**Background**

Small steel fabricators and welding schools prepare the edges of plate blanks by hand. The work is hot, dusty and uneven. They want a fenced robotic cell that picks loose blanks out of open trays and bevels their edges ready for welding. The blanks are 12 mm steel, from 280 x 380 to 420 x 610 mm, and weigh up to 12.5 kg.

**Goals**

- Hold at least 12 blanks per loading, lying in any position.
- Keep cutting while the next blank is being loaded.
- Carry 180 kg at the robot's tool mount, so that heavier tools can follow later, with at least 2.4 m reach to the wrist.
- Return to a taught point within 0.3 mm.
- Drop no plate and let no arm sag in a stop or power cut.
- Let slag be cleared without dismantling the work supports.

**Constraints**

- Floor area 10 x 10 m, with a 3 m truck aisle in front. The old floor's strength is unknown; a local builder may recast it.
- Truck opening at least 4.2 m wide; fencing at least 1.6 m high; safety distances to ISO 13855.
- Tools mount to ISO 9409-1-125-6-M10.
- Supply: three-phase 380 V, 50 Hz, 30 kW; air at 0.6 MPa.
- Indoors, 5 to 40 °C, with grinding dust and sparks.
- The hall crane lifts 2 t.
- Ten cells a year, at a middle price.
- The maker is a machine-building shop with a small foundry. It can't grind gear teeth, and ten cells a year don't pay for dies.

The designer's answer:

**What the work asks**

The blanks are light, but the brief wants 180 kg at the flange. That load sizes the arm: 180 kg x 9.81 at 2.60 m from the shoulder is 4,600 N m before the arm's own weight. With that weight I estimate 9,600 N m. The second hard demand is cutting during loading.

**One arm or two**

One arm with a tool changer is cheaper, but its torch idles during every pick. I use two arms 3,045 mm apart, with two fixtures in a V round the second arm. One arm loads a fixture while the other bevels on the second.

The torch would be content with a much smaller arm. That means a second set of patterns, gears and spares for ten arms a year, so I build one arm twice and accept that the process arm is oversized.

Three trays of five blanks stand at the open front. With the pick tool hanging plumb, the wrist is 1,674 mm above the slab, and the farthest planned blank is 2,570 mm from the arm's axis. An arm bolted to the floor has its shoulder at 650 mm and reaches only 325 + √(2,411² − 1,024²) = 2,508 mm there. A 540 mm welded pedestal raises that to 2,685 mm.

**Holding up the shoulder**

The shoulder has a 5 kW, 32 N m motor on a 203:1 cycloidal reducer, rated at 5,500 N m after losses. It can't hold 9,600 N m alone. A gas balancer on a 155 mm crank gives up to 34 kN x 0.137 m = 4,660 N m with the arm fully forward, and the drive's worst share is 5,300 N m. That is a thin margin, and it shapes the wrist. Moving two 11 kg motors from the elbow to the wrist would add about 240 N m, more than the 200 N m to spare. All three wrist motors therefore sit at the elbow, and two of them drive through the forearm.

| Axis | Ratio | Rated, N m | Needed, deg/s | Motor gives, deg/s |
|---|---|---|---|---|
| Swivel | 164 | 3,900 | 125 | 147 |
| Shoulder | 203 | 5,500 | 115 | 118 |
| Elbow | 159 | 4,300 | 125 | 151 |
| Roll | 102 | 1,000 | 182 | 188 |
| Bend | 100 | 1,000 | 175 | 192 |
| Twist | 66 | 620 | 265 | 291 |

The swivel lifts nothing and only accelerates. At the elbow the payload asks 180 x 9.81 x 1.48 = 2,600 N m, and the links add roughly 1,000. The bend's rating lets the full payload's centre lie 340 mm beyond the flange (1,000 / 1,766 − 0.225 m), less a little for the hand's own weight. The twist's lets it lie 350 mm off the axis. The roll reducer's bearings carry the whole forearm; I estimate 3,200 of their 4,000 N m.

**Gears the shop can cut**

The shop hobs and hardens but can't grind flanks, so each spur pair has 0.1 mm of backlash. I put the spur gears ahead of the bought reducers. At the swivel, 0.1 mm on a 135 mm radius, divided by 40, is 0.05 mm at 2.7 m. Mitre gears are bought lapped and set with shims.

**Castings and other pieces**

Base and turret are ductile iron. Lower arm, elbow, forearm, wrist head and hand are A356 aluminium, where weight costs shoulder torque. At twenty of each a year, sand casting suits them: 1.5° of draft on most walls, 3 mm of stock on milled faces, and cored rooms for gears and cables. Shafts and spur gears are 42CrMo4, except the long inner shaft, which is hardened shafting because needles run on it. Pedestals, fixtures and tables are cut and welded S235. Dry covers are printed in nylon, which needs no tool.

The wrist adapter is aluminium around a steel bearing. Its 0.02 mm of interference is gone after about 30 K of warming (62 mm x 11e-6 x 30), so a snap ring holds the bearing.

**Gripping and cutting without dropping**

Electro-permanent magnets hold without current. The pick tool has four of 900 N on a stem with 20 mm of float, beside a 3D camera that finds the blanks; each fixture has 21 larger ones. Spring-applied brakes hold the joints: 45 N m x 203 = 9,100 N m at the shoulder, against 5,300.

A bought 105 A plasma source does the cutting. Its current returns through a sprung contact at each magnet. The magnet leads drop through the tubular risers and run under the bed, away from the arc. Slag slides down chutes into pans that stand on the floor and pull out sideways under the skirts.

**Anchoring the arms**

With shoulder and elbow both at peak torque I estimate 60 kN m of tilt. One pedestal screw then sees 60 / 4 x √(1/0.355² + 1/0.4²) − 3.5 = 53 kN. The old floor can't be trusted with that. The builder casts a new 100 mm slab, thickened to 250 mm under each pedestal, with M20 sleeves 170 mm deep. Two anchors, 291 mm apart, share the pull. With headed sleeves in cracked C25/30, I estimate that the concrete breaks out at 8.9 x √25 x 170^1.5 = 99 kN round one and 99 x (1 + 291/510) = 155 kN round both. Factors of 1.5 on load and on concrete ask 53 x 2.25 = 119 kN. The floor pads' bending adds to the pull, so the builder must check the sleeves with it before casting, and tie them in with bars if they fall short.

**Keeping people away**

The trays stand close behind the front light curtain, too near for an arm to stop in time. Two area scanners therefore watch the aisle 2,600 mm out. ISO 13855 asks 1,600 mm/s x 0.85 s + 1,160 = 2,520 mm. A second curtain guards the rear way in, with a third scanner inside. Whoever leaves must reset inside first, then outside.

**Cables and hoses**

The harness rises through the hollow swivel and climbs inside the lower arm in loose turns. The shoulder draws out 482 mm of the 720 stored, the elbow 553 of 640. The tool cable is coiled outside the forearm. Steel ducts link stand, cabinet and pedestals, with windows that pass the robot cables with their plugs on.

**Assembly and service**

Slab first, then pedestals, then each arm from the base outward. The forearm is built aside with its shafts and the wrist head. The hand follows once the forearm is on the arm, and each mitre pair is shimmed as it goes in. Reamed holes at every axis take a gauge for setting zero. Controls, ducts, fixtures and tables follow; the fence comes last.

**Check against the brief**

- Blanks per loading: met for the number with the drawn mix, 15 against 12, but a load of only the largest must still be laid out; missed for any position, as a blank in the left tray's outer front corner can't be picked.
- Cutting while loading: met for the magnets that the handling arm reaches; cycle to be tested.
- Payload 180 kg: not shown. With the load's centre at the flange the shoulder has 4 % in hand, but on an estimated arm weight; that must be worked out from the model, and the balancer strengthened if it falls short. At full reach the centre may lie only about 110 mm farther out; to be tested.
- Reach: met, 2.70 m to the wrist against 2.4.
- Return within 0.3 mm: to be tested.
- Stop or power cut: met for plates, 4 x 900 N against 12.5 x 9.81 = 123 N. The brakes hold the arms once closed; the sag before that isn't shown, and must be worked out and proved.
- Slag: met, by raking the bed between its risers and pulling out the pans; a strip 210 mm wide between them has to be swept.
- Floor area: met, 8.64 x 8.99 m over the side duct, the front buttons and the operator panel, within 10 x 10.
- Aisle: missed in part. Nothing stands in it, but a truck that passes within the watched 2.6 m stops both arms. The scanners must stop the handling arm alone, with the process arm kept 2,110 mm behind the front curtain (see ISO 13855 below); does the buyer accept that pause?
- Opening: met, 4.81 m between the scanners at its foot against 4.2.
- Fence height: met, 1.8 m against 1.6.
- ISO 13855: met on paper for people who walk in at the rear, 1,600 x 0.85 + 8 x (30 − 14) = 1,488 mm against 1,700. Not shown at the front: 80 mm in hand must cover the scanners' tolerance and any longer stop, so their field must be set from the measured time. Missed for reaching over the rear curtain, whose top is at 1.75 m: the standard adds up to 750 mm there, so the controllers must keep the arms 1,600 x 0.85 + 750 = 2,110 mm away, not 1,700. The 0.85 s stopping time is to be measured.
- Tool mount: met, six M10 on a 125 mm circle and an 80 mm pilot bore.
- Supply: met in steady running, about 18 kVA for the plasma, 10 for the drives and 0.5 for the 24 V supply, 28.5 against 30 kW; the magnets' short pulses come on top and are to be measured. If they overload it, the PLC must pulse between cuts. Air at 0.6 MPa: not shown; the drop in the plasma source's 10 mm hose at 220 l/min must be worked out.
- Temperature, dust and sparks: to be tested.
- Crane: met, one arm is about 1,020 kg by estimate against 2 t; to be weighed.
- Price: not costed.

Weak spots that stay open:

- The handling arm reaches only about half of each fixture's magnets. The rest must be loaded by hand or crane. That stops the cutting, so the cycle must do without them.
- The left tray's outer front corner is out of reach. The tables must move right and toward the arm until a blank in any corner lies within 2,685 mm.
- The end stops hold the drives' peak torque but not a run at full speed, which the controllers must prevent. A stop that has been hit is inspected. The controllers' safety boards must slow each axis near its stop to a speed the stop can take, to be worked out and tested.
- The rear way in is only 570 mm wide. A shorter fence bay beside it must widen it; what does the buyer need to pass there?
- The fence stands 250 mm clear of the floor. A body can pass a gap above 180 mm, so it needs a lower rail before use.

To the buyer: the model that follows doesn't have these changes yet. We can release the cell only once the builder has confirmed the anchors, the shoulder's load is worked out, and the lower fence rail, the rear way in, the arms' distance from the curtains, their speed at the stops, the tables' place and what the aisle scanners stop are put right.

design.py (build123d, millimetres) builds the pieces and their assembly, and ends with product, the parts list, where each made piece names the folder of its shop programs. Its other words: bodies: what moves as one, the first standing still; joins: how the copies of a body hold; joints: a tree, each at 0 in the pose drawn; stops: copies that meet at the end of a range; loops: pins that close a linkage; couples: gears, screws, belts and cables; followers: pushed along until they touch; springs: their two ends; cables: drawn only; order: each copy with the way it comes from, and how far; show: about six seconds of the product at work; stands: false if it is held, hung or bolted down; mounted: what a wall, door or bench holds; yearly: how many are made in a year; spec: the ratings, loads, sizes and flows of such a product; drives: what moves each axis; tools: tool points with their payload. Part 1 of 7:

FILE: design.py
"""Plate picking and bevelling cell: two six-axis arms on pedestals, two magnet fixtures, three tray tables, fence and controls."""
import functools
import math
from bisect import bisect
from collections import defaultdict, namedtuple
from contextlib import contextmanager
from itertools import accumulate

from build123d import *


# ---------------------------------------------------------------- arm: axes
# Each link's frame has x forward along the link, y to the arm's left and z up.
SHOULDER_X, SHOULDER_Z = 325, 650
LOWER_ARM_L, ELBOW_RISE, FOREARM_L, HAND_L = 1150, 300, 1225, 225
AXES = ("swivel", "shoulder", "elbow", "roll", "bend", "twist")
RANGES = ((-180, 180), (-60, 76), (-90, 86), (-360, 360), (-125, 125), (-360, 360))  # forward and down are positive
SPEEDS = (125, 115, 125, 182, 175, 265)  # deg/s
TORQUES = ((3900, 9800), (5500, 15000), (4300, 10800), (1000, 2500), (1000, 2500), (620, 1500))  # rated, peak: N m
POSES = {"handling": (-57.5, 66, -67, 0, 91, 0), "process": (0, -2, 12.5, 0, 108, 0)}
PAYLOAD = 180
# With the full payload the shoulder carries up to 9,600 N m. The gas balancer takes up to 4,650, which leaves the drive 5,300 at most.

# ---------------------------------------------------------------- arm: drives
STOCK, DRAFT, LEAD_IN, PLAY = 3, 1.5, 1, 0.06
TIGHT, RING_TIGHT, RING_SLIP = 0.04, 0.01, 0.02  # interference in a hub and at a bearing's turning ring; play at its standing ring
SQUEEZE = 1.025  # a grommet to its hole
SLIP = 0.04  # play of a keyed hub, which a set screw, a circlip or retaining compound holds
O_RING, O_GROOVE = 3, (12, 4.1, 2.4)  # cord; the groove in each reducer's spigot: from the flange, width, depth
GREASE_PLUG = 10  # M10; the flat joints of the gear rooms are closed with liquid gasket
PITCH = {3: 0.5, 4: 0.7, 5: 0.8, 6: 1, 8: 1.25, 10: 1.5, 12: 1.75, 16: 2, 20: 2.5}
CLEAR = {3: 3.4, 4: 4.5, 5: 5.5, 6: 6.6, 8: 9, 10: 11, 12: 13.5, 16: 17.5, 20: 22}
HEAD = {3: 5.5, 4: 7, 5: 8.5, 6: 10, 8: 13, 10: 16, 12: 18, 16: 24, 20: 30}  # ISO 4762
KEY_AF = {3: 2.5, 4: 3, 5: 4, 6: 5, 8: 6, 10: 8, 12: 10, 16: 14, 20: 17}
KEYS = {15: (5, 5, 3), 20: (6, 6, 3.5), 24: (8, 7, 4), 25: (8, 7, 4), 35: (10, 8, 5), 40: (12, 6, 3.9), 80: (10, 8, 5)}  # DIN 6885 keys by shaft: width, height, depth of seat; 40 is hollow and takes the low form, 80 comes with its reducer
# Beside its pilot, a diamond pin clocks each joint of the arm. Two spring pins carry torque at the wrist's neck and two at its bend; a dowel and a diamond pin set the arm on its pedestal.
CLOCK_PIN, TORQUE_PIN, BASE_PIN = (8, 16), (10, 24), (16, 50)
TORQUE_PIN_TURNS = (0, 135)  # they fit one way only
MASTERING = (6, 9)  # a reamed hole on each side of each axis: a two-pin gauge drops into the pair at the axis's zero

Bolts = namedtuple("Bolts", "circle count m length")
# A reducer's z starts at the seat of its case's flange and points to the output; flange, case and carrier are spans of z.
Reducer = namedtuple("Reducer", "flange_d spigot_d carrier_d flange case carrier case_bolts carrier_bolts input_d input hollow ratio kg")
REDUCERS = {
    "swivel": Reducer(430, 370, 330, (0, 35), (-42, 53), (-42, 68), Bolts(400, 16, 12, 55), Bolts(250, 12, 16, 55), 150, (-85, 40), 104, 40, 75),
    "shoulder": Reducer(395, 345, 300, (0, 40), (-58, 85), (-58, 112), Bolts(370, 16, 12, 60), Bolts(190, 18, 16, 55), 50, (-82, 50), 0, 203, 102),
    "elbow": Reducer(325, 285, 245, (0, 32), (-30, 70), (-30, 92), Bolts(305, 16, 10, 50), Bolts(190, 18, 16, 60), 50, (-47, 50), 0, 159, 57),
    "roll": Reducer(290, 250, 215, (0, 22), (-40, 36), (-40, 47), Bolts(270, 16, 10, 40), Bolts(120, 10, 12, 100), 80, (-72, 20), 50, 50, 37),  # its bearings take 4,000 N m, and 8,000 in a stop; the payload asks 3,200
    "bend": Reducer(190, 160, 130, (-22, 0), (-32, 34), (-38, 42), Bolts(175, 12, 8, 35), Bolts(104, 8, 10, 90), 25, (-20, 76), 0, 50, 11),
    "twist": Reducer(170, 140, 116, (0, 18), (-26, 28), (-26, 39), Bolts(155, 8, 8, 35), Bolts(100, 12, 8, 20), 15, (-47, 20), 0, 66, 7),
}
THROUGH_BOLTED = {"roll": 90, "bend": 80}  # carriers screwed from behind, and the diameter of their pilots
CARRIER_PIN_R = {"swivel": 125, "shoulder": 68, "elbow": 68, "roll": 60, "bend": 52, "twist": 30}
SWIVEL_DRAIN = (95, 8)  # a way down through the carrier and the base: radius, diameter
Motor = namedtuple("Motor", "side flange_t body length pilot bolts shaft_d shaft_l rotor_d kg")
MAIN_MOTOR = Motor(180, 18, 170, 250, 114.3, Bolts(200, 4, 12, 35), 35, 60, 100, 28)
WRIST_MOTOR = Motor(130, 12, 124, 205, 110, Bolts(145, 4, 8, 25), 24, 58, 72, 11)
Spur = namedtuple("Spur", "module teeth face")  # face: the span of z that the teeth cover
CENTRE_GEAR, SWIVEL_PINION = Spur(3, 90, (0, 30)), Spur(3, 22, (0, 32))
WRIST_WHEEL, WRIST_PINION, HAND_GEAR = Spur(2, 106, (0, 20)), Spur(2, 52, (0, 20)), Spur(2, 54, (2, 20))
BACKLASH = 0.05  # off each tooth. The spur gears' flanks stay as hobbed and hardened, and are not ground
Mitre = namedtuple("Mitre", "module teeth face bore bore_from hub_d hub_to step_d")  # z from the cones' apex
BEND_MITRE, TWIST_MITRE = Mitre(2.5, 28, 12, 25, 36, 40, 64, 31), Mitre(2.5, 18, 10, 15, 19, 32, 37, 21)  # flanks: 850 and 1,020 MPa at the rated torques, with a load factor of 2
BEND_DRIVER = BEND_MITRE._replace(bore=40, bore_from=40, hub_d=56, hub_to=74, step_d=46)
MITRE_STEP, SHIM, SHIM_D = 2, 1, {15: 21, 25: 35, 40: 50}  # each mitre gear stands on a pack of DIN 988 shims, which sets its mesh
BEARINGS = {"6002": (15, 32, 9), "6202": (15, 35, 11), "6816": (80, 100, 10), "6908": (40, 62, 12)}
NEEDLE, NEEDLE_BACK = (20, 26, 16), 90  # HK2016-2RS; the front one lies this far inside the bend shaft
# The twist shaft runs at 2,900 rpm. Held by a ball and a needle bearing at the wrist and a needle bearing at the elbow, it whirls at 4,400.
SET_SCREWS = {35: (8, 48), 24: (6, 25.5)}  # in a pinion's hub, by bore: thread, place
TUBE_SEAL, SHAFT_SEAL = (85, 110, 12), (45, 62, 8)  # DIN 3760
SLEEVE_D = {6: 9}  # brass sleeves take the screws' force through the nylon covers
# Axes 1 to 3 meet a rubber buffer just past the controller's range.
OVERRUN, BUFFER, STOP_T = 3, (40, 25, 10, 14), 30  # degrees; buffer: diameter, length, and its stud's thread and length
Stop = namedtuple("Stop", "sector outer_r sink horns")  # a plate under a reducer's screws of class 12.9; horn: the lower arm's direction, the side of it, and the buffer's place along and beside it, its root's place and depth, and how far back it runs out
SHOULDER_STOP = Stop((184, 356), 210, 10, [(90 - RANGES[1][1] - OVERRUN, -1, 212, 162, 80, 60, 0), (90 - RANGES[1][0] + OVERRUN, 1, 212, 162, 0, 80, 110)])  # its screws' heads are sunk, as the harness passes over them
SHOULDER_CLIP = (-186, -122)  # the screw of the harness's clip on that plate
ELBOW_STOP = Stop((45, 157.5), 175, 0, [(270 + RANGES[2][0] - OVERRUN, -1, 285, 142, 80, 70, 50)])
BUFFER_RIB, ELBOW_BUFFER_Y = (250, 140, 50, 90, -112), -86  # under the wrist's gear case: x, underside, wide, high, end
TOGGLE, TOGGLE_Z, TOGGLE_TILT, TOGGLE_PIVOT = (225, 28, 16, 20), 90, 13, (24, 20, 27)  # the swivel's stop tips over, so that it lets a whole turn pass: length, radii, thickness; its shoulder screw
TOGGLE_PLAY, TOGGLE_BUSH, TOGGLE_BUSH_RISE, DOG, DOG_AT = 2, 48, 66, (25, 70), (284, 280)  # the dog's tip: radius, height
BUSH_SCREW, DOG_TIGHT = (20, 45), 0.015  # class 12.9; the dog's oversize, m6

# ---------------------------------------------------------------- arm: links
FOOT, FOOT_R, FOOT_T = (600, 520), 45, 35
DRUM_D, BASE_H, BASE_DECK, BASE_WALL, CARRIER_SINK = 500, 192, (150, 182), 20, 8
FOOT_BOLTS = [(sx * x, sy * y) for sx in (1, -1) for sy in (1, -1) for x, y in ((265, 150), (205, 198))]
FOOT_PINS = [(275, 112), (-275, -106)]
BOX_X, BOX_Y, BOX_Z, BOX_T = (-262, -312, -440), (110, 262), (62, 259), 4  # connector box: front, shoulder, rear
BOX_BOLTS, BOX_WINDOW = [(y, z) for y in (-75, 75) for z in (90, 160)], (78, 108)
BOX_EARTH, LUG_T = (42, 160), 2
PANEL_SCREWS = [(y, z) for y in (-246, 246) for z in (80, 160, 241)]
SOCKETS, SOCKET_HOLE, SOCKET_SCREWS = [(-150, 160), (-40, 160)], (35, 108), (16, 65)  # housing size 24B
BOARD, BOARD_AT, BOARD_HOLES, BOARD_RISE = (100, 70, 1.6), (120, 160), [(x, y) for x in (-45, 45) for y in (-30, 30)], 10
CELL_X, CELL_Y, CELL_PEGS = -16, 18, ((2.75, 6), (49.25, -6))  # the AA holders' plus pins, and their pegs from there

TURRET_SEAT_Z, TURRET_DECK, CENTRE_GEAR_Z, CABLE_TUBE = 250, (378, 405), 330, (90, 78, 150, 420)
SWIVEL_MOTOR_ANGLE = 198
HUB_R, HUB_TOP, BOWL_R, SHOULDER_MOTOR_Y, JOINT_SEAT_Y = 205, 215, 160, 80, -10
CHEEK_Y, CHEEK_WALL, CHEEK_HOLE = 95, 24, (172, 450, 50)  # the shoulder motor's cables pass the hole (x, z, diameter) with their plugs on
CHEEK = [(-225, 345, 420, 135), (-180, 320, 515, 178), (-90, 305, 632, 208), (40, 305, 735, 214), (180, 362, 808, 208), (300, 386, 836, 200), (400, 396, 800, 185)]  # x, from z, to z, outer y
FEED_PAD_X, FEED_PAD_Y, FEED_PAD_R = (-200, -70), (205, 105), (28, 42)  # inside the cheek's foot; it thickens toward a riser, which feeds the motor pad's rim through it
BALANCER_PIVOT, BALANCER_Y, BALANCER_SEAT_Y = (-230, 500), -250, -228
CRANK_R, CRANK_ANGLE = 155, 75  # the balancer's pin on the lower arm, from its length toward its front; it is neutral with the arm upright
BALANCER_BODY, BALANCER_ROD, BALANCER_EYE = (100, 400), (50, 410), (82, 40, 28)  # eyes with GE40 bearings
PIN_SEAT, CRANK_BOSS_R, PIN_COLLAR_D, PIN_SCREW, PIN_WASHER = 45, 38, 74, (16, 120), (56, 5)  # the screw clamps the collar with 80 kN, which bears 1,080 N m; the balancer asks 750

LOWER_ARM = [(70, 150, -186, -105), (230, 140, -188, 50), (380, 126, -190, 78), (600, 118, -188, 78), (830, 120, -180, 40), (980, 130, -174, -30), (1090, 138, -170, -100)]  # x, half depth, y from, y to
LOWER_ARM_PARTING, LOWER_ARM_WALL, HUB_RIM, HUB_WEB_R, JACK_BOLTS = -129, 20, 24, 54, Bolts(70, 4, 8, 0)  # jacking screws push the arm off its pilots
LOWER_HUB, UPPER_HUB = (175, -190, 218), (160, -172, 172)  # radius, outer y, radius of the relief round the joint
SLOPE_AT, SLOPE = (718, 36), 24  # the lower arm's left face falls away toward the elbow
ARM_COVER, ARM_COVER_T, ARM_WINDOW = [(-85, 52, 26), (-85, -52, 26), (20, 0, 76), (135, 0, 30)], 5, 100
ARM_COVER_SCREWS = [(-85, 52), (-85, -52), (110, 26), (110, -26)]
ARM_RIB = (360, 800, 118, 11, (-160, -70))  # along the front and the back: from, to, place, radius, span of y
SLACK = (310, 100, -57, 65)  # the harness's loose turns inside: first x, pitch, y of their middle, radius
ARM_CLIP_TURNS, ARM_CLIP_Y, ARM_CLIP_HEAD_Y, ARM_CLIP_BOSS_R = 2.25, -148, -180, 14  # a clip on a boss holds them there; its screw comes from outside

ELBOW_R, ELBOW_TOP, ELBOW_BOWL_R, ELBOW_MOTOR_Y = 168, 110, 125, 45
GEARCASE_X, GEARCASE_R, PINION_CASE_R, GEARCASE_WALL = (165, 290), 150, 86, 20
WRIST_MOTOR_Y, WHEEL_X, TWIST_MOTOR_X, COUPLING = 72, (192, 218), 103, (56, 118, 162, 186)
DRESS_Z, DRESS_BOLTS = 526, [(x, y) for x in (185, 230) for y in (-28, 28)]
GUARD_Y, GUARD_T, GUARD_BOLTS = -155, 8, (182, 222)
JUNCTION_BOLTS = [(-120, 81), (-85, 117)]
CLIP_ANGLE, CLIP_Y, CLIP_D, CLIP_T = 145, (8, 36), 33, 3  # the harness's clip on the hub: its loop and its screw; it grips the sleeved bundle
TOOL_CABLE_D, TOOL_SOCKET, TOOL_SOCKET_AT = 9, (20, 26), (-150, 330)  # the tool cable's coupling in the junction cover: hole, body

FOREARM_X, FOREARM_D, FOREARM_STEP, FOREARM_RING, FOREARM_PILOT = (337, 910), (152, 136), 520, (184, 25), 124
ADAPTER_BOLTS, NECK_BOLTS = Bolts(160, 8, 10, 90), Bolts(94, 8, 12, 90)
NECK_L, NECK_D, NECK_BORE, HEAD_R, HEAD_Y = 150, (120, 96), 76, 64, (-66, 56)  # from the wrist's centre
RING_R, RING_Y, GEAR_ARM_R, GEAR_ARM_Y, CROSS_SHAFT_X, NOSE_X, NOSE_R = 111, (-108, -69), 72, (58, 112), 108, 170, 87
CARTRIDGE_D, CARTRIDGE_Y, CARTRIDGE_COLLAR, CARTRIDGE_BOLTS, CARTRIDGE_SINK = 50, (40, 92), (86, 80), Bolts(66, 4, 6, 0), 7  # collar: diameter, y of its underside
HAND_COVER_T, COVER_STOCK, BEND_COVER_T, BEND_COVER_H = 8, 2, 6, 46
HAND_COVER_R = GEAR_ARM_R - 6.5
HAND_COVER_SCREWS = [(x + way * HAND_COVER_R * math.cos(math.radians(a)), HAND_COVER_R * math.sin(math.radians(a))) for x, way in ((0, -1), (CROSS_SHAFT_X, 1)) for a in (-90, -30, 30, 90)]
HAND_COVER_SCREWS += [(CROSS_SHAFT_X / 2, z) for z in (HAND_COVER_R, -HAND_COVER_R)]
BEND_COVER_BOLTS = Bolts(210, 12, 5, 16)
TOOL_BOLTS, TOOL_PILOT, TOOL_PIN, FLANGE_D, FLANGE_T = Bolts(125, 6, 10, 30), 80, 10, 160, 20  # ISO 9409-1-125-6-M10: 80 H7 bore, 160 h8 rim
mitre_back = lambda gear: gear.hub_to + MITRE_STEP + SHIM  # where its shim meets a bearing or a shoulder
SHAFT_END = 4  # how far a shaft stands out of its mitre gear, for a shim and a circlip
BEND_SHAFT_X, TWIST_SHAFT_X = (188, FOREARM_L - mitre_back(TWIST_MITRE)), (COUPLING[2] + 1, FOREARM_L - TWIST_MITRE.bore_from + SHAFT_END)
CROSS_SHAFT_Y = (TWIST_MITRE.bore_from - SHAFT_END, CARTRIDGE_Y[1] + HAND_GEAR.face[1] + 3)
SNAP_RING, SNAP_GROOVE, SNAP_LAND = (1.5, 2.3), (63.2, 1.6), 2.4  # SB 62, for the bore of the bend shaft's front bearing: thickness, width; its groove; the land beyond it
CIRCLIPS = {15: (14.3, 1, 1.1), 25: (23.9, 1.2, 1.3), 40: (37.5, 1.75, 1.85)}  # DIN 471 by shaft: groove, thickness, groove's width
KEY_L = {15: 18, 20: 20, 25: 28, 40: 25}

# ---------------------------------------------------------------- tools (x along the tool from the flange's face)
TOOL_HUB_D, TOOL_HUB_L, TOOL_HUB_BOLTS = 96, 130, Bolts(78, 4, 8, 20)
STEM_D, STEM_BORE, STEM_X, STEM_PIN_X, FLOAT_PIN_X, FLOAT = 60, 40, (70, 470), 100, 430, 20
PLUNGER_X, SPRING = (390, 530, 550), (4, 50, 5, 85)  # spring: wire, outside, coils, free length
MAGNET_PLATE, PICK_MAGNET, PICK_MAGNETS = (130, 170, 10), (52, 55), [(y, z) for y in (-32, 32) for z in (-45, 45)]
CAMERA_BRACKET_T, HEAD_PLATE_T, MAGNET_PLATE_BOLTS = 4, 10, Bolts(44, 4, 6, 20)
CAMERA, CAMERA_AT, DRIVER_BOX, DRIVER_AT = (95, 80, 180), 88, (110, 60, 150), -108
SCANNER, SCANNER_AT, SCANNER_BOLTS = (100, 330, 215), (185, 205), [(60, 112), (280, 112)]
TORCH_AT, TORCH_MOUNT, TORCH = (-70, 185), (120, 60), (44, 330)
DRESS_T, BOOM_AT, BOOM_TUBE, BOOM_PATH = 8, (457, 215), (25, 3), (620, 73, 70, 545)  # boom: rise, bend, its radius, reach
HOSE_CLAMP_AT, HOSE_D = (480, -26), 70

# ---------------------------------------------------------------- cell (x from the line through both arms, y from the slab's front edge)
SLAB, SLAB_T, SLAB_JOINT_Y = (8530, 8720, 250), 100, 8100  # its height counts from the footings' soles
FOOTING, FOOTING_DEPTH, FOOTING_SLOPE = 2200, SLAB[2] - SLAB_T, 45  # a square of the slab is thickened under each pedestal
EDGE_BEAM, EDGE_BEAM_INSET = 300, 200  # it carries the slab's rim, and holds in the compacted sub-base that lies round the footings
ARM_Y = {"handling": 2345, "process": 5390}
PEDESTAL, PEDESTAL_WALL, PEDESTAL_TOP_T, PLATE_T = (620, 680, 540), 12, 28, 20  # the top is faced after welding
PEDESTAL_FOOT, PEDESTAL_BOLT, WINDOW = (780, 870), (355, 400), (190, 165, 135)  # window: wide, high, sill above the slab
FLOOR_PAD, PAD_T, PAD_AT, PAD_ANCHORS = (300, 270), 25, (360, 395), [(110, 95), (110, -95), (-110, 95)]
AIR_UNIT_AT, VALVE_AT = (-190, 350), (30, 345)  # on the right wall: y, height above the slab

PROFILE, SLOT, FENCE_H, RAIL_Z = 40, (6.5, 10), 1800, (270, 1135, 1780)
PANEL_ROOM = 2  # a panel stands in its lower slot, and has this much room to grow in the other three
CURTAIN, CURTAIN_Z, CURTAIN_BOX_Z = (30, 1500), 1000, 960  # light curtains guard both openings
AREA_SCANNER, AREA_SCANNER_Z = (110, 85, 135), 40  # at the feet of the openings' posts: wide, height of the housing and of the hood
STATION, STATION_Z = (40, 44, 90), (1320, 1220)  # stop and reset buttons on the posts
BAYS = {"A": 2830, "B": 2590, "C": 1220, "D": 1730, "E": 1620}  # post to post
FENCE_X, FENCE_Y, POST_GAP = 4205, (75, 8665), 50
FENCE_FOOT, FOOT_ANCHORS = (84, 130, 10), [(36, -44), (36, 44)]
MESH_PITCH, MESH_WIRE, SCREEN_T = 50, 6, 6

TABLE, TABLE_AT, TABLE_LEG, TABLE_RAIL, TABLE_TOP_T = (1210, 1000, 690), [(-1730, 722), (-270, 722), (1190, 722)], 80, 60, 3
RUNNER, TRAY_BLOCK, TRAY_DECK_T, TRAY_RIM, RIM_HOLES = (60, 25), (50, 100), 4, (140, 3), (20, 34)
BLANK_T, RECT_BLANK, RECT_BLANKS, BRACKET_BLANKS = 12, (280, 380), [(-430, 230), (200, 230), (80, -300)], [(-200, 0), (430, 0)]
BRACKET = [(-298, -10), (-290, -50), (-100, -165), (-55, -335), (75, -335), (122, -190), (122, 275), (-27, 275), (-74, 10)]

FIXTURE, FIXTURE_AT, FIXTURE_TURN = (2830, 1500, 600), [(1640, 4560), (-1530, 4560)], 25
FRAME_TUBE, FRAME_RAIL_Z, FIXTURE_FOOT, SKIRT_Z, SHEET_T = (60, 6), (290, 570), (190, 110, 20), 90, 2
BEAM, BEAMS_AT, BED, BED_T = (60, 80), (-950, -200, 230, 700), ((-1000, 1225), (-555, 440)), 12
CHUTE, GUARD_H, GUARD_FROM = (30, 222, 30), 120, -1230  # chute: flange, slope's length, lean from upright
RISER, HOLDER, HOLDER_SCREWS, LEAD_DROP = (200, 80, 140), (250, 100, 70), 70, -40  # each lead drops through its riser and the bed, out of the arc's reach
HOLDER_SHIM, CONTACT = 3, (16, 40, 12)  # shims of 2 to 4 mm level the magnets' faces; work contact: long, wide, its pin
DARK_HOLDERS = [(1070, 370), (1070, -30), (1070, -450), (360, 190), (-50, 190), (-820, 270), (320, -420), (-120, -420), (-820, -500), (-830, -90)]
LIGHT_HOLDERS = [(-790, 110), (-820, -300), (-520, -220), (-115, -210), (315, -210), (610, -210), (1070, -245), (-430, 20), (700, 10), (780, 330), (-540, 330)]
DATUM_AT, DATUM = (170, 0), (70, RISER[2] + HOLDER_SHIM + HOLDER[2])
BED_LUGS = [(-870, 0), (1180, 190)]  # under the bed: the plasma's work lead and the earth lead
DEBRIS_TRAY, DRIVER_BANK, BANK_GAP = (320, 60), (200, 1400, 550), 70
BRUSH, BRUSH_V, BRUSH_FRAME, BRUSH_BLOCK = (290, 250, 78), 245, 460, (100, 80, 4, 270)  # in the debris tray; it wipes chips off the pick magnets
SKIRT_SLOT, SKIRT_SLOT_AT = (280, 80), (1200, 350)
PAN, PANS_U = (1240, 60), {"Slag pan": (-1000, -105), "Long slag pan": (105, 1280)}  # they stand on the floor, and pull out sideways under the skirts
LEAD_DUCT_AT = (1100, -100, 230)  # it starts under the bed, and takes the magnets' leads to the driver bank

DUCT, LINK_DUCT, THIN_DUCT, DUCT_WALL = (230, 130), (170, 125), (100, 60), 2
Duct = namedtuple("Duct", "section start heading length mitres")
DUCTS = {
    "Stand duct": Duct(DUCT, (-1010, 8260), -90, 2055, (0, -45)),
    "Cross duct": Duct(DUCT, (-1010, 6205), 0, 1780, (45, -45)),
    "Short duct": Duct(DUCT, (770, 6205), 90, 1120, (45, 45)),
    "Cabinet duct": Duct(DUCT, (770, 7325), 0, 1610, (-45, 0)),
    "Rear duct": Duct(THIN_DUCT, (-1125, 8195), 180, 3200, (0, -45)),
    "Side duct": Duct(THIN_DUCT, (-4325, 8195), -90, 1440, (45, 0)),
    "Post duct": Duct(THIN_DUCT, (-2590, 190), 90, 1770, (0, 45)),
    "Table duct": Duct(THIN_DUCT, (-2590, 1960), 0, 2060, (-45, 0)),
    "Branch duct": Duct(THIN_DUCT, (-620, 3810), 0, 1300, (0, 0)),
    "Link duct": Duct(LINK_DUCT, (0, 2600), 90, 2540, (0, 0)),
}
SPARE_DUCT_AT, DUCT_EXITS, BANK_EXITS, LINK_EXIT_Y, DUCT_HOLE = (2590, 190), (-140, -60, -24, 24), (600, -840), 3080, 25
DUCT_WINDOW, DUCT_EDGING = (160, 104), 4  # a size 24B plug passes
DUCT_LUG, DUCT_LUG_HOLES = (100, 50, 8), (25, 28)  # welded to the ducts' far sides; the anchor and the earth screw lie this far along and out
STAND, STAND_AT, STAND_TUBE, SHELF_Z, STAND_SHEET_T, STAND_FOOT = (570, 600, 780), (205, 7390), 50, 110, 4, (110, 8)
CONTROLLER, CONTROLLER_X, TRANSFORMER = (427, 598, 490), 50, (230, 340, 300)
CABINET, CABINET_AT, PLINTH_H = (800, 620, 2100), (2345, 8405), 100
PENDANT_AT, PENDANT_TURN, PENDANT_REACH, PENDANT_DROP = (-165, 65), 143, 640, 430
SOURCE, SOURCE_AT = (550, 260, 300), (560, 3230)


# ================================================================ shapes and features that pieces share
X, Y, Z = Vector(1, 0, 0), Vector(0, 1, 0), Vector(0, 0, 1)
BOTTOM, TOP = (Align.CENTER, Align.CENTER, Align.MIN), (Align.CENTER, Align.CENTER, Align.MAX)
SIDES = {"+Z": Plane((0, 0, 0), X, Z), "-Z": Plane((0, 0, 0), X, -Z), "+Y": Plane((0, 0, 0), X, Y),
         "-Y": Plane((0, 0, 0), X, -Y), "+X": Plane((0, 0, 0), Z, X), "-X": Plane((0, 0, 0), Z, -X)}

# Machined features. side: the way the cut face looks; at: points on that face, or at the mouths of holes.
Flat = namedtuple("Flat", "side at size")  # a face milled over a rectangle
Spot = namedtuple("Spot", "side at d")  # a round face
Seat = namedtuple("Seat", "side at d depth fit", defaults=[False])  # a bore with a flat floor; a fit has a lead-in
Drilled = namedtuple("Drilled", "side at d depth ream", defaults=[False])
Tapped = namedtuple("Tapped", "side at m depth through", defaults=[False])
Reamed = namedtuple("Reamed", "side at d depth")  # a blind hole for a pin; it ends in the drill's point
Window = namedtuple("Window", "side at size depth")  # a milled opening in a wall
WINDOW_R = 10
FACE_CLEAR = 12  # how high above a face its cutter clears


def facing(side, point):
    """The place at a point whose z is the side's."""
    return Pos(point) * SIDES[side].location


def circle_of(side, centre, bolts):
    """Points of a bolt circle, straddling the side's x."""
    turns = [(k + 0.5) * 360 / bolts.count for k in range(bolts.count)]
    return [(facing(side, centre) * Rot(0, 0, a) * Pos(bolts.circle / 2, 0)).position for a in turns]


def pin_seats(side, centre, r, pin=CLOCK_PIN, turns=(0,)):
    """Holes for dowels that stand half in this face, on its x unless turned."""
    return Reamed(side, [(facing(side, centre) * Rot(0, 0, a) * Pos(r, 0)).position for a in turns], pin[0], pin[1] / 2 + 1)


def mastering(side, *points):
    return Reamed(side, points, *MASTERING)


def tap_depth(bolts, grip):
    return bolts.length - grip + 2 * PITCH[bolts.m]


def machine(features, place=Location()):
    """Cuts the features from the part that is being built; place: the frame that they are given in."""
    for f in features:
        with Locations(*[place * facing(f.side, p) for p in f.at]):
            if isinstance(f, Flat):
                Box(*f.size, FACE_CLEAR, align=BOTTOM, mode=Mode.SUBTRACT)
            elif isinstance(f, Spot):
                Cylinder(f.d / 2, FACE_CLEAR, align=BOTTOM, mode=Mode.SUBTRACT)
            elif isinstance(f, Window):
                add(opening(f.size, -f.depth, 0), mode=Mode.SUBTRACT)
            elif isinstance(f, Reamed):
                add(spun([(0, 0), (0, -f.depth - 0.3 * f.d), (f.d / 2, -f.depth), (f.d / 2, 0)]), mode=Mode.SUBTRACT)
            elif isinstance(f, Tapped):
                Cylinder(f.m / 2, f.depth, align=TOP, mode=Mode.SUBTRACT)
                if not f.through:
                    Cylinder(tap_drill(f.m) / 2, f.depth + 3 * PITCH[f.m], align=TOP, mode=Mode.SUBTRACT)
            else:
                Cylinder(f.d / 2, f.depth, align=TOP, mode=Mode.SUBTRACT)
                if isinstance(f, Seat) and f.fit:
                    Cone(f.d / 2 - LEAD_IN, f.d / 2 + LEAD_IN, 2 * LEAD_IN, align=TOP, mode=Mode.SUBTRACT)


def tap_drill(m):
    return {8: 6.8, 12: 10.2}.get(m, m - PITCH[m])


def opening(size, z0, z1, grown=0):
    with BuildPart(mode=Mode.PRIVATE) as solid:
        with BuildSketch(Plane.XY.offset(z0)):
            RectangleRounded(size[0] + 2 * grown, size[1] + 2 * grown, WINDOW_R + grown)
        extrude(amount=z1 - z0)
    return solid.part


def hull(circles):
    """The outline round circles (x, y, r) that are given anticlockwise."""
    with BuildSketch(mode=Mode.PRIVATE) as sketch:
        if len(circles) == 1:
            with Locations(circles[0][:2]):
                Circle(circles[0][2])
        else:
            pairs = list(zip(circles, circles[1:] + circles[:1]))
            normals = [math.atan2(b[1] - a[1], b[0] - a[0]) - math.acos((a[2] - b[2]) / math.dist(a[:2], b[:2])) for a, b in pairs]
            with BuildLine():
                for k, (a, b) in enumerate(pairs):
                    CenterArc(a[:2], a[2], math.degrees(normals[k - 1]), math.degrees(normals[k] - normals[k - 1]) % 360)
                    Line(*[(c[0] + c[2] * math.cos(normals[k]), c[1] + c[2] * math.sin(normals[k])) for c in (a, b)])
            make_face()
    return sketch.sketch


def pad(plane, outline, height, edge=0, taper=DRAFT):
    """A drafted boss on a plane, its top edge rounded."""
    with BuildPart(mode=Mode.PRIVATE) as boss:
        with BuildSketch(plane):
            add(outline)
        extrude(amount=height, taper=taper)
        if edge:
            fillet(boss.faces().sort_by(Axis(plane.origin, plane.z_dir))[-1].edges(), edge)
    return boss.part


def side_pad(circles, y0, y1, edge=0, taper=DRAFT):
    """A boss along y round circles (x, z, r) given anticlockwise; it narrows from y0 to y1."""
    if y1 < y0:
        return pad(SIDES["-Y"].offset(-y0), hull(circles), y0 - y1, edge, taper)
    return pad(SIDES["+Y"].offset(y0), hull([(x, -z, r) for x, z, r in reversed(circles)]), y1 - y0, edge, taper)


def spun(points, side="+Z", centre=(0, 0, 0)):
    """A body of revolution about the side's axis from points (r, height)."""
    with BuildPart(mode=Mode.PRIVATE) as solid:
        with BuildSketch(Plane.XZ):
            with BuildLine():
                Polyline(*points, close=True)
            make_face()
        revolve(axis=Axis.Z)
    return facing(side, centre) * solid.part


def rod(d, start, end, side="+Z", centre=(0, 0, 0), bore=0):
    return spun([(bore / 2, start), (d / 2, start), (d / 2, end), (bore / 2, end)], side, centre)


def block(xs, ys, zs, edge=0):
    """A box between limits, its edges rounded."""
    with BuildPart(mode=Mode.PRIVATE) as solid:
        with Locations((sum(xs) / 2, sum(ys) / 2, sum(zs) / 2)):
            Box(abs(xs[1] - xs[0]), abs(ys[1] - ys[0]), abs(zs[1] - zs[0]))
        if edge:
            fillet(solid.edges(), edge)
    return solid.part


def ridged(side, low, high):
    """A slab between two limits along the side's axis, whose faces fall away from y = 0 as a pattern's must."""
    reach, fall = 300, 300 * math.tan(math.radians(1.2))
    with BuildPart(mode=Mode.PRIVATE) as slab:
        with BuildSketch(Plane((0, 0, 0), SIDES[side].z_dir, SIDES[side].z_dir.cross(Y))):
            Polygon((low, 0), (low + fall, -reach), (high - fall, -reach), (high, 0), (high - fall, reach), (low + fall, reach), align=None)
        extrude(amount=2 * reach, both=True)
    return slab.part


def both(size):
    return -size / 2, size / 2


def corners(x, y):
    return [(sx * x, sy * y) for sx in (1, -1) for sy in (1, -1)]


Turned = namedtuple("Turned", "outside inside edge", defaults=[0.5])  # two lists of (diameter, z), each from z = 0 up


def steps(*spans):
    """A stepped profile from (diameter, from z, to z)."""
    return [point for d, z0, z1 in spans for point in ((d, z0), (d, z1))]


def contour(piece):
    """A turned piece's half section (r, z), anticlockwise, with its square outer corners chamfered."""
    points = [Vector(d / 2, z) for d, z in piece.outside + piece.inside[::-1]]
    points = [p for p, q in zip(points, points[1:] + points[:1]) if (p - q).length > 1e-6]
    out = []
    for a, p, b in zip(points[-1:] + points, points, points[1:] + points[:1]):
        u, v = (p - a).normalized(), (b - p).normalized()
        sharp = p.X > 0 and u.cross(v).Z > 0.99 and min((p - a).length, (b - p).length) > 2 * piece.edge
        out += [p - u * piece.edge, p + v * piece.edge] if sharp else [p]
    return [(p.X, p.Y) for p in out]


def keyway_reach(d):
    width, height, seat = KEYS[d]
    return d / 2 + height - seat + 0.3


def keyway(d, z0, z1):
    """The keyway of a hub's bore, toward +x."""
    return block((0, keyway_reach(d)), both(KEYS[d][0]), (z0, z1))


def key(d, z, length):
    """A round-ended key in the +x side of a shaft along z, or its seat."""
    width, height, seat = KEYS[d]
    with BuildPart(mode=Mode.PRIVATE) as solid:
        with BuildSketch(SIDES["+X"].offset(d / 2 - seat)):
            with Locations((z, 0)):
                SlotOverall(length, width)
        extrude(amount=height)
    return solid.part


def tip_d(gear):
    return gear.module * (gear.teeth + 2)


def toothed(blank, gear):
    """A turned blank with 20 degree involute teeth; a tooth's middle lies on +x."""
    pitch_r, angle, pitch = gear.module * gear.teeth / 2, math.radians(20), 2 * math.pi / gear.teeth
    base_r, root_r, tip_r = pitch_r * math.cos(angle), pitch_r - 1.25 * gear.module, pitch_r + gear.module
    involute = lambda a: math.tan(a) - a
    half = lambda r: pitch / 4 - BACKLASH / 2 / pitch_r + involute(angle) - involute(math.acos(min(base_r / r, 1)))
    flank = lambda k, side: [(r * math.cos(k * pitch + side * half(r)), r * math.sin(k * pitch + side * half(r))) for r in (root_r, (base_r + tip_r) / 2 if base_r > root_r else pitch_r, tip_r)]
    edges = []
    for k in range(gear.teeth):
        up, down = flank(k, -1), flank(k, 1)[::-1]
        edges += [Edge.make_three_point_arc(*up), Edge.make_line(up[2], down[0]), Edge.make_three_point_arc(*down), Edge.make_line(down[2], flank(k + 1, -1)[0])]
    hub = blank._replace(outside=[(min(d, 2 * root_r - 2), z) for d, z in blank.outside])
    with BuildPart(mode=Mode.PRIVATE) as wheel:
        add(spun(contour(hub)))
        extrude(Pos(0, 0, gear.face[0]) * Face(Wire(edges), [Wire.make_circle(root_r - 3)]), gear.face[1] - gear.face[0], dir=Z)
    return wheel.part


def centres(a, b):
    return a.module * (a.teeth + b.teeth) / 2


def mesh_angle(wheel, pinion, line):
    """How a pinion is turned that stands at the angle line from a wheel with a tooth on +x."""
    return line + 180 + 180 / pinion.teeth + line * wheel.teeth / pinion.teeth


Folded = namedtuple("Folded", "path t r span")  # the sheet's middle line in plan, thickness, inner radius, span of z


def folded(sheet):
    with BuildPart(mode=Mode.PRIVATE) as solid:
        with BuildSketch(Plane.XY.offset(sheet.span[0])):
            with BuildLine():
                FilletPolyline(*sheet.path, radius=sheet.r + sheet.t / 2)
            trace(line_width=sheet.t)
        extrude(amount=sheet.span[1] - sheet.span[0], dir=Z)
    return solid.part


Tube = namedtuple("Tube", "w h wall length")  # rectangular tube along x from 0; w across y, h across z


def tube(size):
    with BuildPart(mode=Mode.PRIVATE) as solid:
        with BuildSketch(Plane.YZ):
            RectangleRounded(size.w, size.h, 1.5 * size.wall)
            RectangleRounded(size.w - 2 * size.wall, size.h - 2 * size.wall, 0.5 * size.wall, mode=Mode.SUBTRACT)
        extrude(amount=size.length)
    return solid.part


def section(x, y0, y1, z0, z1, n, mid):
    """The outline across x: y0 to y1 wide at height mid, z0 to z1 high, fuller as n grows. Both halves lean in from mid by the draft."""
    y, half, edges = (y0 + y1) / 2, (y1 - y0) / 2, []
    for high in (z1 - mid, z0 - mid):
        if abs(high) < 1e-6:
            edges.append(Edge.make_line((x, y1, mid), (x, y0, mid)))
            continue
        lean = min(math.tan(math.radians(2 * DRAFT)) * abs(high), 0.6 * half)
        turns = [k * math.pi / 400 for k in range(401)]
        rise = [abs(math.sin(t)) ** (2 / n) if 0 < k < 400 else 0 for k, t in enumerate(turns)]
        fine = [Vector(x, y + (half - lean * r) * math.copysign(abs(math.cos(t)) ** (2 / n), math.cos(t)), mid + high * r) for t, r in zip(turns, rise)]
        run = [0, *accumulate((b - a).length for a, b in zip(fine, fine[1:]))]
        spots = [(bisect(run, s := run[-1] * k / 12) - 1, s) for k in range(1, 12)]
        points = [fine[0], *(fine[i] + (fine[i + 1] - fine[i]) * ((s - run[i]) / (run[i + 1] - run[i])) for i, s in spots), fine[-1]]
        ways = [Vector(0, -lean, way * high).normalized() * (run[-1] / 12) for way in (1, -1)]
        edges.append(Edge.make_spline(points, ways, parameters=list(range(13)), scale=False))
    return Wire(edges)


def even(rows, count=16):
    """Rows at even steps, on curves that pass through the given ones and never overshoot them."""
    lengths = [math.hypot(b[0] - a[0], max(abs(v - u) for u, v in zip(a[1:5], b[1:5]))) for a, b in zip(rows, rows[1:])]
    rates = [[(v - u) / h for u, v in zip(a, b)] for a, b, h in zip(rows, rows[1:], lengths)]
    slopes = [rates[0], *([2 * p * q / (p + q) if p * q > 0 else 0 for p, q in zip(a, b)] for a, b in zip(rates, rates[1:])), rates[-1]]
    out = []
    for i in range(count):
        s, k = i * sum(lengths) / (count - 1), 0
        while k < len(lengths) - 1 and s > lengths[k]:
            s, k = s - lengths[k], k + 1
        t, h = s / lengths[k], lengths[k]
        out.append([(1 + 2 * t) * (1 - t) ** 2 * a + t * (1 - t) ** 2 * h * p + t * t * (3 - 2 * t) * b + t * t * (t - 1) * h * q
                    for a, b, p, q in zip(rows[k], rows[k + 1], slopes[k], slopes[k + 1])])
    return out


def flowing(rows):
    """A smooth body along x through rows (x, z from, z to, y from, y to, fullness, y of its widest line)."""
    return Solid.make_loft([SIDES["+Y"] * section(x, -z1, -z0, y0, y1, n, mid) for x, z0, z1, y0, y1, n, mid in even(rows)])


# ================================================================ arm: base
SWIVEL, SHOULDER, ELBOW, ROLL, BEND, TWIST = (REDUCERS[axis] for axis in AXES)
grip_of = lambda reducer: reducer.flange[1] - reducer.flange[0]
BASE_CUTS = [
    Flat("-Z", [(0, 0, 0)], (FOOT[0] + 20, FOOT[1] + 20)),
    Spot("-Z", circle_of("-Z", (0, 0, BASE_DECK[0]), SWIVEL.carrier_bolts), 28),
    Drilled("-Z", circle_of("-Z", (0, 0, BASE_DECK[0]), SWIVEL.carrier_bolts), CLEAR[16], BASE_DECK[1] - BASE_DECK[0] + 1),
    Spot("+Z", [(0, 0, BASE_DECK[1] + CARRIER_SINK)], SWIVEL.spigot_d + 10),
    Seat("+Z", [(0, 0, BASE_DECK[1] + CARRIER_SINK)], SWIVEL.carrier_d, CARRIER_SINK, True),
    Spot("+Z", [(x, y, FOOT_T - 2) for x, y in FOOT_BOLTS], 36),
    Drilled("+Z", [(x, y, FOOT_T - 2) for x, y in FOOT_BOLTS], CLEAR[20], FOOT_T + STOCK),
    Flat("-X", [(BOX_X[0], 0, 130)], (2 * (130 - BOX_Z[0]) + 8, 240)),
    Seat("-X", [(BOX_X[0], 0, BOX_WINDOW[1])], BOX_WINDOW[0], 50),
    Tapped("-X", [(BOX_X[0], y, z) for y, z in [*BOX_BOLTS, BOX_EARTH]], 8, 17),
]
TOGGLE_X = -BOX_X[0]
toggle_flank = math.asin((TOGGLE[1] - TOGGLE[2]) / TOGGLE[0])
toggle_lean = math.radians(TOGGLE_TILT) - toggle_flank
TOGGLE_BUSHES = [(way * (TOGGLE_BUSH_RISE * math.tan(toggle_lean) + (TOGGLE[1] + TOGGLE_BUSH / 2) / math.cos(toggle_lean)), TOGGLE_Z + TOGGLE_BUSH_RISE) for way in (1, -1)]
TOGGLE_CUTS = [Flat("+X", [(TOGGLE_X, 0, 130)], (2 * (130 - BOX_Z[0]) + 8, 240)), Tapped("+X", [(TOGGLE_X, 0, TOGGLE_Z)], TOGGLE_PIVOT[1], 38, True), Tapped("+X", [(TOGGLE_X, y, z) for y, z in TOGGLE_BUSHES], BUSH_SCREW[0], 30)]
BASE_PINS = pin_seats("+Z", (0, 0, BASE_DECK[1]), CARRIER_PIN_R["swivel"])
BASE_DRAIN = [Tapped("-Z", [(-SWIVEL_DRAIN[0], 0, BASE_DECK[0] - 2)], GREASE_PLUG, BASE_DECK[1] - BASE_DECK[0] + 2, True)]
BASE_HOLES = [Drilled("-Z", [(x, y, 0) for x, y in FOOT_PINS], BASE_PIN[0], FOOT_T, True), mastering("-Y", (0, 3 - DRUM_D / 2, BASE_DECK[0])), *BASE_DRAIN]


@functools.cache
def base_body():
    r = DRUM_D / 2
    with BuildPart() as base:
        with BuildSketch(mode=Mode.PRIVATE) as foot:
            RectangleRounded(*FOOT, FOOT_R)
        add(pad(Plane.XY.offset(-STOCK), foot.sketch, FOOT_T + STOCK, 6, 2))
        add(pad(Plane.XY, hull([(0, 0, r + 2)]), BASE_H, 14, 2))
        for turn in (37, -37, 143, -143):  # corner ribs
            add(Rot(0, 0, turn) * pad(Plane.XY, hull([(r - 30, 0, 20), (r + 8, 0, 17)]), BASE_H - 22, 8, 3))
        for x, height in ((BOX_X[0] + 22, BASE_H - 14), (TOGGLE_X - 22, BASE_H - 8)):  # pads for the connector box and for the swivel's stop
            with BuildSketch(mode=Mode.PRIVATE) as seat:
                with Locations((x, 0)):
                    RectangleRounded(60, 200, 10)
            add(pad(Plane.XY, seat.sketch, height, 5))
    return base.part

@functools.cache
def base_core():
    r, deck = DRUM_D / 2 - BASE_WALL, BASE_DECK[0] - 2
    with BuildPart() as core:
        add(pad(Plane.XY.offset(-STOCK), hull([(0, 0, r)]), deck + STOCK, 20, 2))
        add(spun([(0, -50), (r - 4, -50), (r, -STOCK), (0, -STOCK)]))
        add(spun([(0, deck - 5), (66, deck - 5), (60, BASE_H + 40), (0, BASE_H + 40)]))  # cable way
    return core.part


def make_base():
    with BuildPart() as base:
        add(base_body())
        add(base_core(), mode=Mode.SUBTRACT)
        machine([*BASE_CUTS, *TOGGLE_CUTS, BASE_PINS, *BASE_HOLES])
    return base.part


TOGGLE_HOLE = [Drilled("+Z", [(0, 0, TOGGLE[3])], TOGGLE_PIVOT[0] + 0.25, TOGGLE[3])]


def make_swivel_toggle():
    with BuildPart() as toggle:
        extrude(hull([(0, 0, TOGGLE[1]), (TOGGLE[0], 0, TOGGLE[2])]), TOGGLE[3])
        machine(TOGGLE_HOLE)
    return toggle.part


half_sheet = BOX_T / 2
BOX_LEFT = [(BOX_X[0] - half_sheet, BOX_Y[0]), (BOX_X[1] - half_sheet, BOX_Y[1] - half_sheet), (BOX_X[2] + half_sheet, BOX_Y[1] - half_sheet), (BOX_X[2] + half_sheet, BOX_Y[1] - 34)]
BOX_WALL = Folded([(x, -y) for x, y in reversed(BOX_LEFT)] + BOX_LEFT, BOX_T, BOX_T, BOX_Z)
BOX_WALL_TAPS = [Tapped("-X", [(BOX_X[2], y, z) for y, z in PANEL_SCREWS], 4, BOX_T, True)]


def make_box_wall():
    with BuildPart() as wall:
        add(folded(BOX_WALL))
        machine([Drilled("+X", [(BOX_X[0], y, z) for y, z in [*BOX_BOLTS, BOX_EARTH]], CLEAR[8], BOX_T), Drilled("+X", [(BOX_X[0], 0, BOX_WINDOW[1])], BOX_WINDOW[0], BOX_T), *BOX_WALL_TAPS])
    return wall.part


def make_box_lid():
    left = [(BOX_X[0], BOX_Y[0]), (BOX_X[1], BOX_Y[1]), (BOX_X[2], BOX_Y[1])]
    with BuildPart() as lid:
        with BuildSketch() as outline:
            Polygon(*left, *[(x, -y) for x, y in reversed(left)], align=None)
            fillet(outline.vertices(), 6)
        extrude(amount=BOX_T)
    return lid.part


STANDOFF_HOLE = 4.2
STANDOFFS = [(BOARD_AT[0] + x, BOARD_AT[1] + y) for x, y in BOARD_HOLES]
SOCKET_FIXINGS = [(x + u, y + v) for x, y in SOCKETS for u, v in corners(*SOCKET_SCREWS)]
SOCKET_TAPS = [Tapped("+Z", [(x, y, BOX_T) for x, y in SOCKET_FIXINGS], 4, BOX_T, True)]
PANEL_HOLES = [Drilled("+Z", [(x, y, BOX_T) for x, y in STANDOFFS], STANDOFF_HOLE, BOX_T), *SOCKET_TAPS]


def make_connector_panel():
    with BuildPart() as panel:
        with BuildSketch():
            with Locations((0, sum(BOX_Z) / 2)):
                RectangleRounded(2 * BOX_Y[1] - 8, BOX_Z[1] - BOX_Z[0], 5)
            with Locations(*PANEL_SCREWS):
                Circle(2.6, mode=Mode.SUBTRACT)
            with Locations(*SOCKETS):
                RectangleRounded(*SOCKET_HOLE, 3, mode=Mode.SUBTRACT)
        extrude(amount=BOX_T)
        machine(PANEL_HOLES)
    return panel.part


def make_battery_board():
    with BuildPart() as board:
        with BuildSketch():
            Rectangle(*BOARD[:2])
            with Locations(*BOARD_HOLES):
                Circle(1.6, mode=Mode.SUBTRACT)
            with Locations(*[(CELL_X + x, row + y) for row in (CELL_Y, -CELL_Y) for x, y in CELL_PEGS]):
                Circle(1.3, mode=Mode.SUBTRACT)
        extrude(amount=BOARD[2])
    return board.part


# ================================================================ arm: turret
SWIVEL_MOTOR_AT = (Rot(0, 0, SWIVEL_MOTOR_ANGLE) * Pos(centres(CENTRE_GEAR, SWIVEL_PINION), 0, TURRET_DECK[1])).position
on_shoulder = lambda y: (SHOULDER_X, y, SHOULDER_Z)


def motor_seat(side, at, motor, wall):
    """Pilot and screw holes of a servo motor's flange."""
    return [Seat(side, [at], motor.pilot, wall, True), Tapped(side, circle_of(side, at, motor.bolts), motor.bolts.m, wall + 2)]


def case_seat(side, at, reducer, depth, face_d):
    """Face, bore and screw holes for a reducer's case."""
    return [Spot(side, [at], face_d), Seat(side, [at], reducer.spigot_d, depth, True),
            Tapped(side, circle_of(side, at, reducer.case_bolts), reducer.case_bolts.m, tap_depth(reducer.case_bolts, grip_of(reducer)))]


TURRET_CUTS = [
    *case_seat("-Z", (0, 0, TURRET_SEAT_Z), SWIVEL, 48, SWIVEL.flange_d + 16),
    Spot("+Z", [SWIVEL_MOTOR_AT], 250),
    *motor_seat("+Z", SWIVEL_MOTOR_AT, MAIN_MOTOR, 30),
    Spot("+Z", [(0, 0, TURRET_DECK[1])], 120),
    Seat("+Z", [(0, 0, TURRET_DECK[1])], CABLE_TUBE[0], 30, True),
    *case_seat("-Y", on_shoulder(JOINT_SEAT_Y), SHOULDER, 60, 2 * HUB_R + 10),
    Spot("-Y", [(BALANCER_PIVOT[0], BALANCER_SEAT_Y, BALANCER_PIVOT[1])], 96),
    Seat("-Y", [(BALANCER_PIVOT[0], BALANCER_SEAT_Y, BALANCER_PIVOT[1])], BALANCER_EYE[1], PIN_SEAT + 2, True),
    Spot("+Y", [on_shoulder(SHOULDER_MOTOR_Y)], 250),
    *motor_seat("+Y", on_shoulder(SHOULDER_MOTOR_Y), MAIN_MOTOR, 31),
]
TURRET_PLUGS = [  # each gear room is filled at one and vented at the other
    Tapped("+Z", [(60, -150, TURRET_DECK[1] + 2)], GREASE_PLUG, 30, True),
    Tapped("-Y", [(0, -DRUM_D / 2, CENTRE_GEAR_Z)], GREASE_PLUG, 23, True),
    Tapped("+Y", [(SHOULDER_X, SHOULDER_MOTOR_Y, SHOULDER_Z + z) for z in (108, -108)], GREASE_PLUG, 30, True),
]
TURRET_PINS = [pin_seats("-Z", (0, 0, TURRET_SEAT_Z), SWIVEL.case_bolts.circle / 2), pin_seats("-Y", on_shoulder(JOINT_SEAT_Y), SHOULDER.case_bolts.circle / 2)]
CHEEK_BORE = Drilled("+Y", [(CHEEK_HOLE[0], HUB_TOP, CHEEK_HOLE[1])], CHEEK_HOLE[2], 50)
TURRET_HOLES = [mastering("-Y", (0, -DRUM_D / 2, DOG_AT[1])), mastering("-X", (SHOULDER_X - HUB_R - 3, 10, SHOULDER_Z)), Reamed("-X", [(-DRUM_D / 2, 0, DOG_AT[1])], DOG[0], DRUM_D / 2 - DOG_AT[0] + DOG[1] + 1)]
CLIP_TAP = [Tapped("+Z", [(CLIP_Y[1], 0, 0)], 6, 14)]  # a clip's x runs along its cable
HUB = [(SHOULDER_X, SHOULDER_Z, HUB_R + 3)]
BALANCER_LUG, LUG_Y = [(*BALANCER_PIVOT, 45), (-222, 400, 28), (-186, 400, 28)], -182


@functools.cache
def turret_pocket():
    """The hollow of the cheek, open toward the deck."""
    rows = [(x + CHEEK_WALL * ((x < -150) - (x > 350)), z0, z1 - CHEEK_WALL * (1 + 0.5 * (x < 100)), y - CHEEK_WALL) for x, z0, z1, y in CHEEK]
    feed_pad = side_pad([(x, TURRET_DECK[1], r) for x, r in zip(FEED_PAD_X, FEED_PAD_R)], *FEED_PAD_Y, 8)
    return flowing([(x, z0 + 10, z1, CHEEK_Y - 10, y, 5, CHEEK_Y - 10) for x, z0, z1, y in rows]) - feed_pad


@functools.cache
def turret_body():
    r, bottom, deck = DRUM_D / 2, TURRET_SEAT_Z - STOCK, TURRET_DECK[1]
    chin = [(170, 376, 20), (424, 406, 25)]
    with BuildPart() as turret:
        add(flowing([(x, z0, z1, CHEEK_Y, y, 5, CHEEK_Y) for x, z0, z1, y in CHEEK]))
        add(turret_pocket(), mode=Mode.SUBTRACT)
        add(spun([(0, bottom), (r - 31, bottom), (r, bottom + 24), (r, deck - 45), (r - 10, deck - 14), (r - 40, deck + 6), (0, deck + 6)]) & ridged("+Z", 0, deck + 4))
        add(spun([(0, deck - 54), (142, deck - 54), (178, deck - 30), (178, deck - 8), (162, deck + 8), (0, deck + 8)], centre=(-130, 0, 0)) & ridged("+Z", deck - 51, deck + 6))  # motor pad
        add(side_pad(HUB, 0, HUB_TOP, 22))
        add(side_pad(HUB, 0, JOINT_SEAT_Y - STOCK))
        add(side_pad([(SHOULDER_X, 415, 16), (SHOULDER_X, 455, 16)], 0, CHEEK_Y + 70))  # rib under the hub
        flare = spun([(0, deck - 50), (r - 4, deck - 50), (r - 8, deck), (r - 60, deck + 170), (0, deck + 170)])
        add(flare & block((-150, 150), (190, r), (deck - 60, deck + 180)))
        add(side_pad([(*CHEEK_HOLE[:2], CHEEK_HOLE[2] / 2 + 18)], HUB_TOP - 32, HUB_TOP, 4))  # the cable gland's boss
        add(side_pad([(0, 430, 17), (0, 495, 17)], 200, 272, 12))  # lifting lug
        add(side_pad(chin, 0, 178, 14))
        add(side_pad(chin, 0, -200, 14))
        add(side_pad(BALANCER_LUG, LUG_Y, BALANCER_SEAT_Y - STOCK))
        add(side_pad([(-232, 378, 25), (-110, 378, 25)], 0, BALANCER_SEAT_Y + 4, 8))
        add(side_pad([(SHOULDER_X, SHOULDER_Z, BOWL_R + 12)], HUB_TOP + 5, SHOULDER_MOTOR_Y + STOCK, 18, 5), mode=Mode.SUBTRACT)
    return turret.part


@functools.cache
def turret_rooms():
    """The gear room under the deck and the shoulder reducer's room, each with its print."""
    bore, r = SWIVEL.spigot_d / 2 - STOCK, DRUM_D / 2 - 22
    gears = spun([(0, 170), (r - 9, 205), (r - 9, TURRET_SEAT_Z - STOCK), (bore, TURRET_SEAT_Z - STOCK), (bore, 291), (r - 14, 297), (r, 311), (r, 356), (r - 20, TURRET_DECK[0]), (0, TURRET_DECK[0] + 2)])
    reducer = side_pad([(SHOULDER_X, SHOULDER_Z, SHOULDER.spigot_d / 2 - STOCK)], 0, 51) + side_pad([(SHOULDER_X, SHOULDER_Z, SHOULDER.spigot_d / 2 - STOCK)], 0, -70)
    return gears, reducer


def make_turret():
    with BuildPart() as turret:
        add(turret_body())
        add(turret_rooms(), mode=Mode.SUBTRACT)
        machine([*TURRET_CUTS, *TURRET_PLUGS, *TURRET_PINS, *TURRET_HOLES, CHEEK_BORE])
    return turret.part


CABLE_TUBE_SHAPE = Turned(steps((TUBE_SEAL[0], 0, 225), (CABLE_TUBE[0] + 2 * TIGHT, 225, 255), (104, 255, 270)), steps((CABLE_TUBE[1], 0, 270)), 1)
CENTRE_GEAR_BOLTS = Bolts(128, 6, 8, 40)
CENTRE_GEAR_BLANK = Turned(steps((tip_d(CENTRE_GEAR), *CENTRE_GEAR.face)), steps((SWIVEL.input_d + PLAY, 0, 5), (SWIVEL.hollow, 5, 30)))
CENTRE_GEAR_HOLES = [Drilled("+Z", circle_of("+Z", (0, 0, 30), CENTRE_GEAR_BOLTS), CLEAR[8], 30)]
SWIVEL_PINION_BLANK = Turned(steps((tip_d(SWIVEL_PINION), *SWIVEL_PINION.face), (54, 32, 66)), steps((MAIN_MOTOR.shaft_d + SLIP / 2, 0, 66)))
PIN_COLLAR = PIN_SEAT - 1, PIN_SEAT - 1 + BALANCER_SEAT_Y - BALANCER_Y - BALANCER_EYE[2] / 2 - 0.1
PIN_GROOVE = PIN_COLLAR[1] + BALANCER_EYE[2] + 0.2
PIN_L = PIN_GROOVE + 6
BALANCER_PIN = Turned(steps((BALANCER_EYE[1] + TIGHT, 0, PIN_COLLAR[0]), (PIN_COLLAR_D, *PIN_COLLAR), (BALANCER_EYE[1] - 0.03, PIN_COLLAR[1], PIN_L)), steps((CLEAR[PIN_SCREW[0]], 0, PIN_L)), 1)


def make_cable_tube():
    with BuildPart() as piece:
        add(spun(contour(CABLE_TUBE_SHAPE)))
    return piece.part


def make_centre_gear():
    with BuildPart() as gear:
        add(toothed(CENTRE_GEAR_BLANK, CENTRE_GEAR))
        machine(CENTRE_GEAR_HOLES)
    return gear.part


def set_screw_hole(blank):
    """Opposite the keyway of a pinion's hub."""
    bore, hub_d = round(blank.inside[0][0]), blank.outside[-1][0]
    m, z = SET_SCREWS[bore]
    return [Tapped("-X", [(-hub_d / 2, 0, z)], m, (hub_d - bore) / 2 + 1, True)]
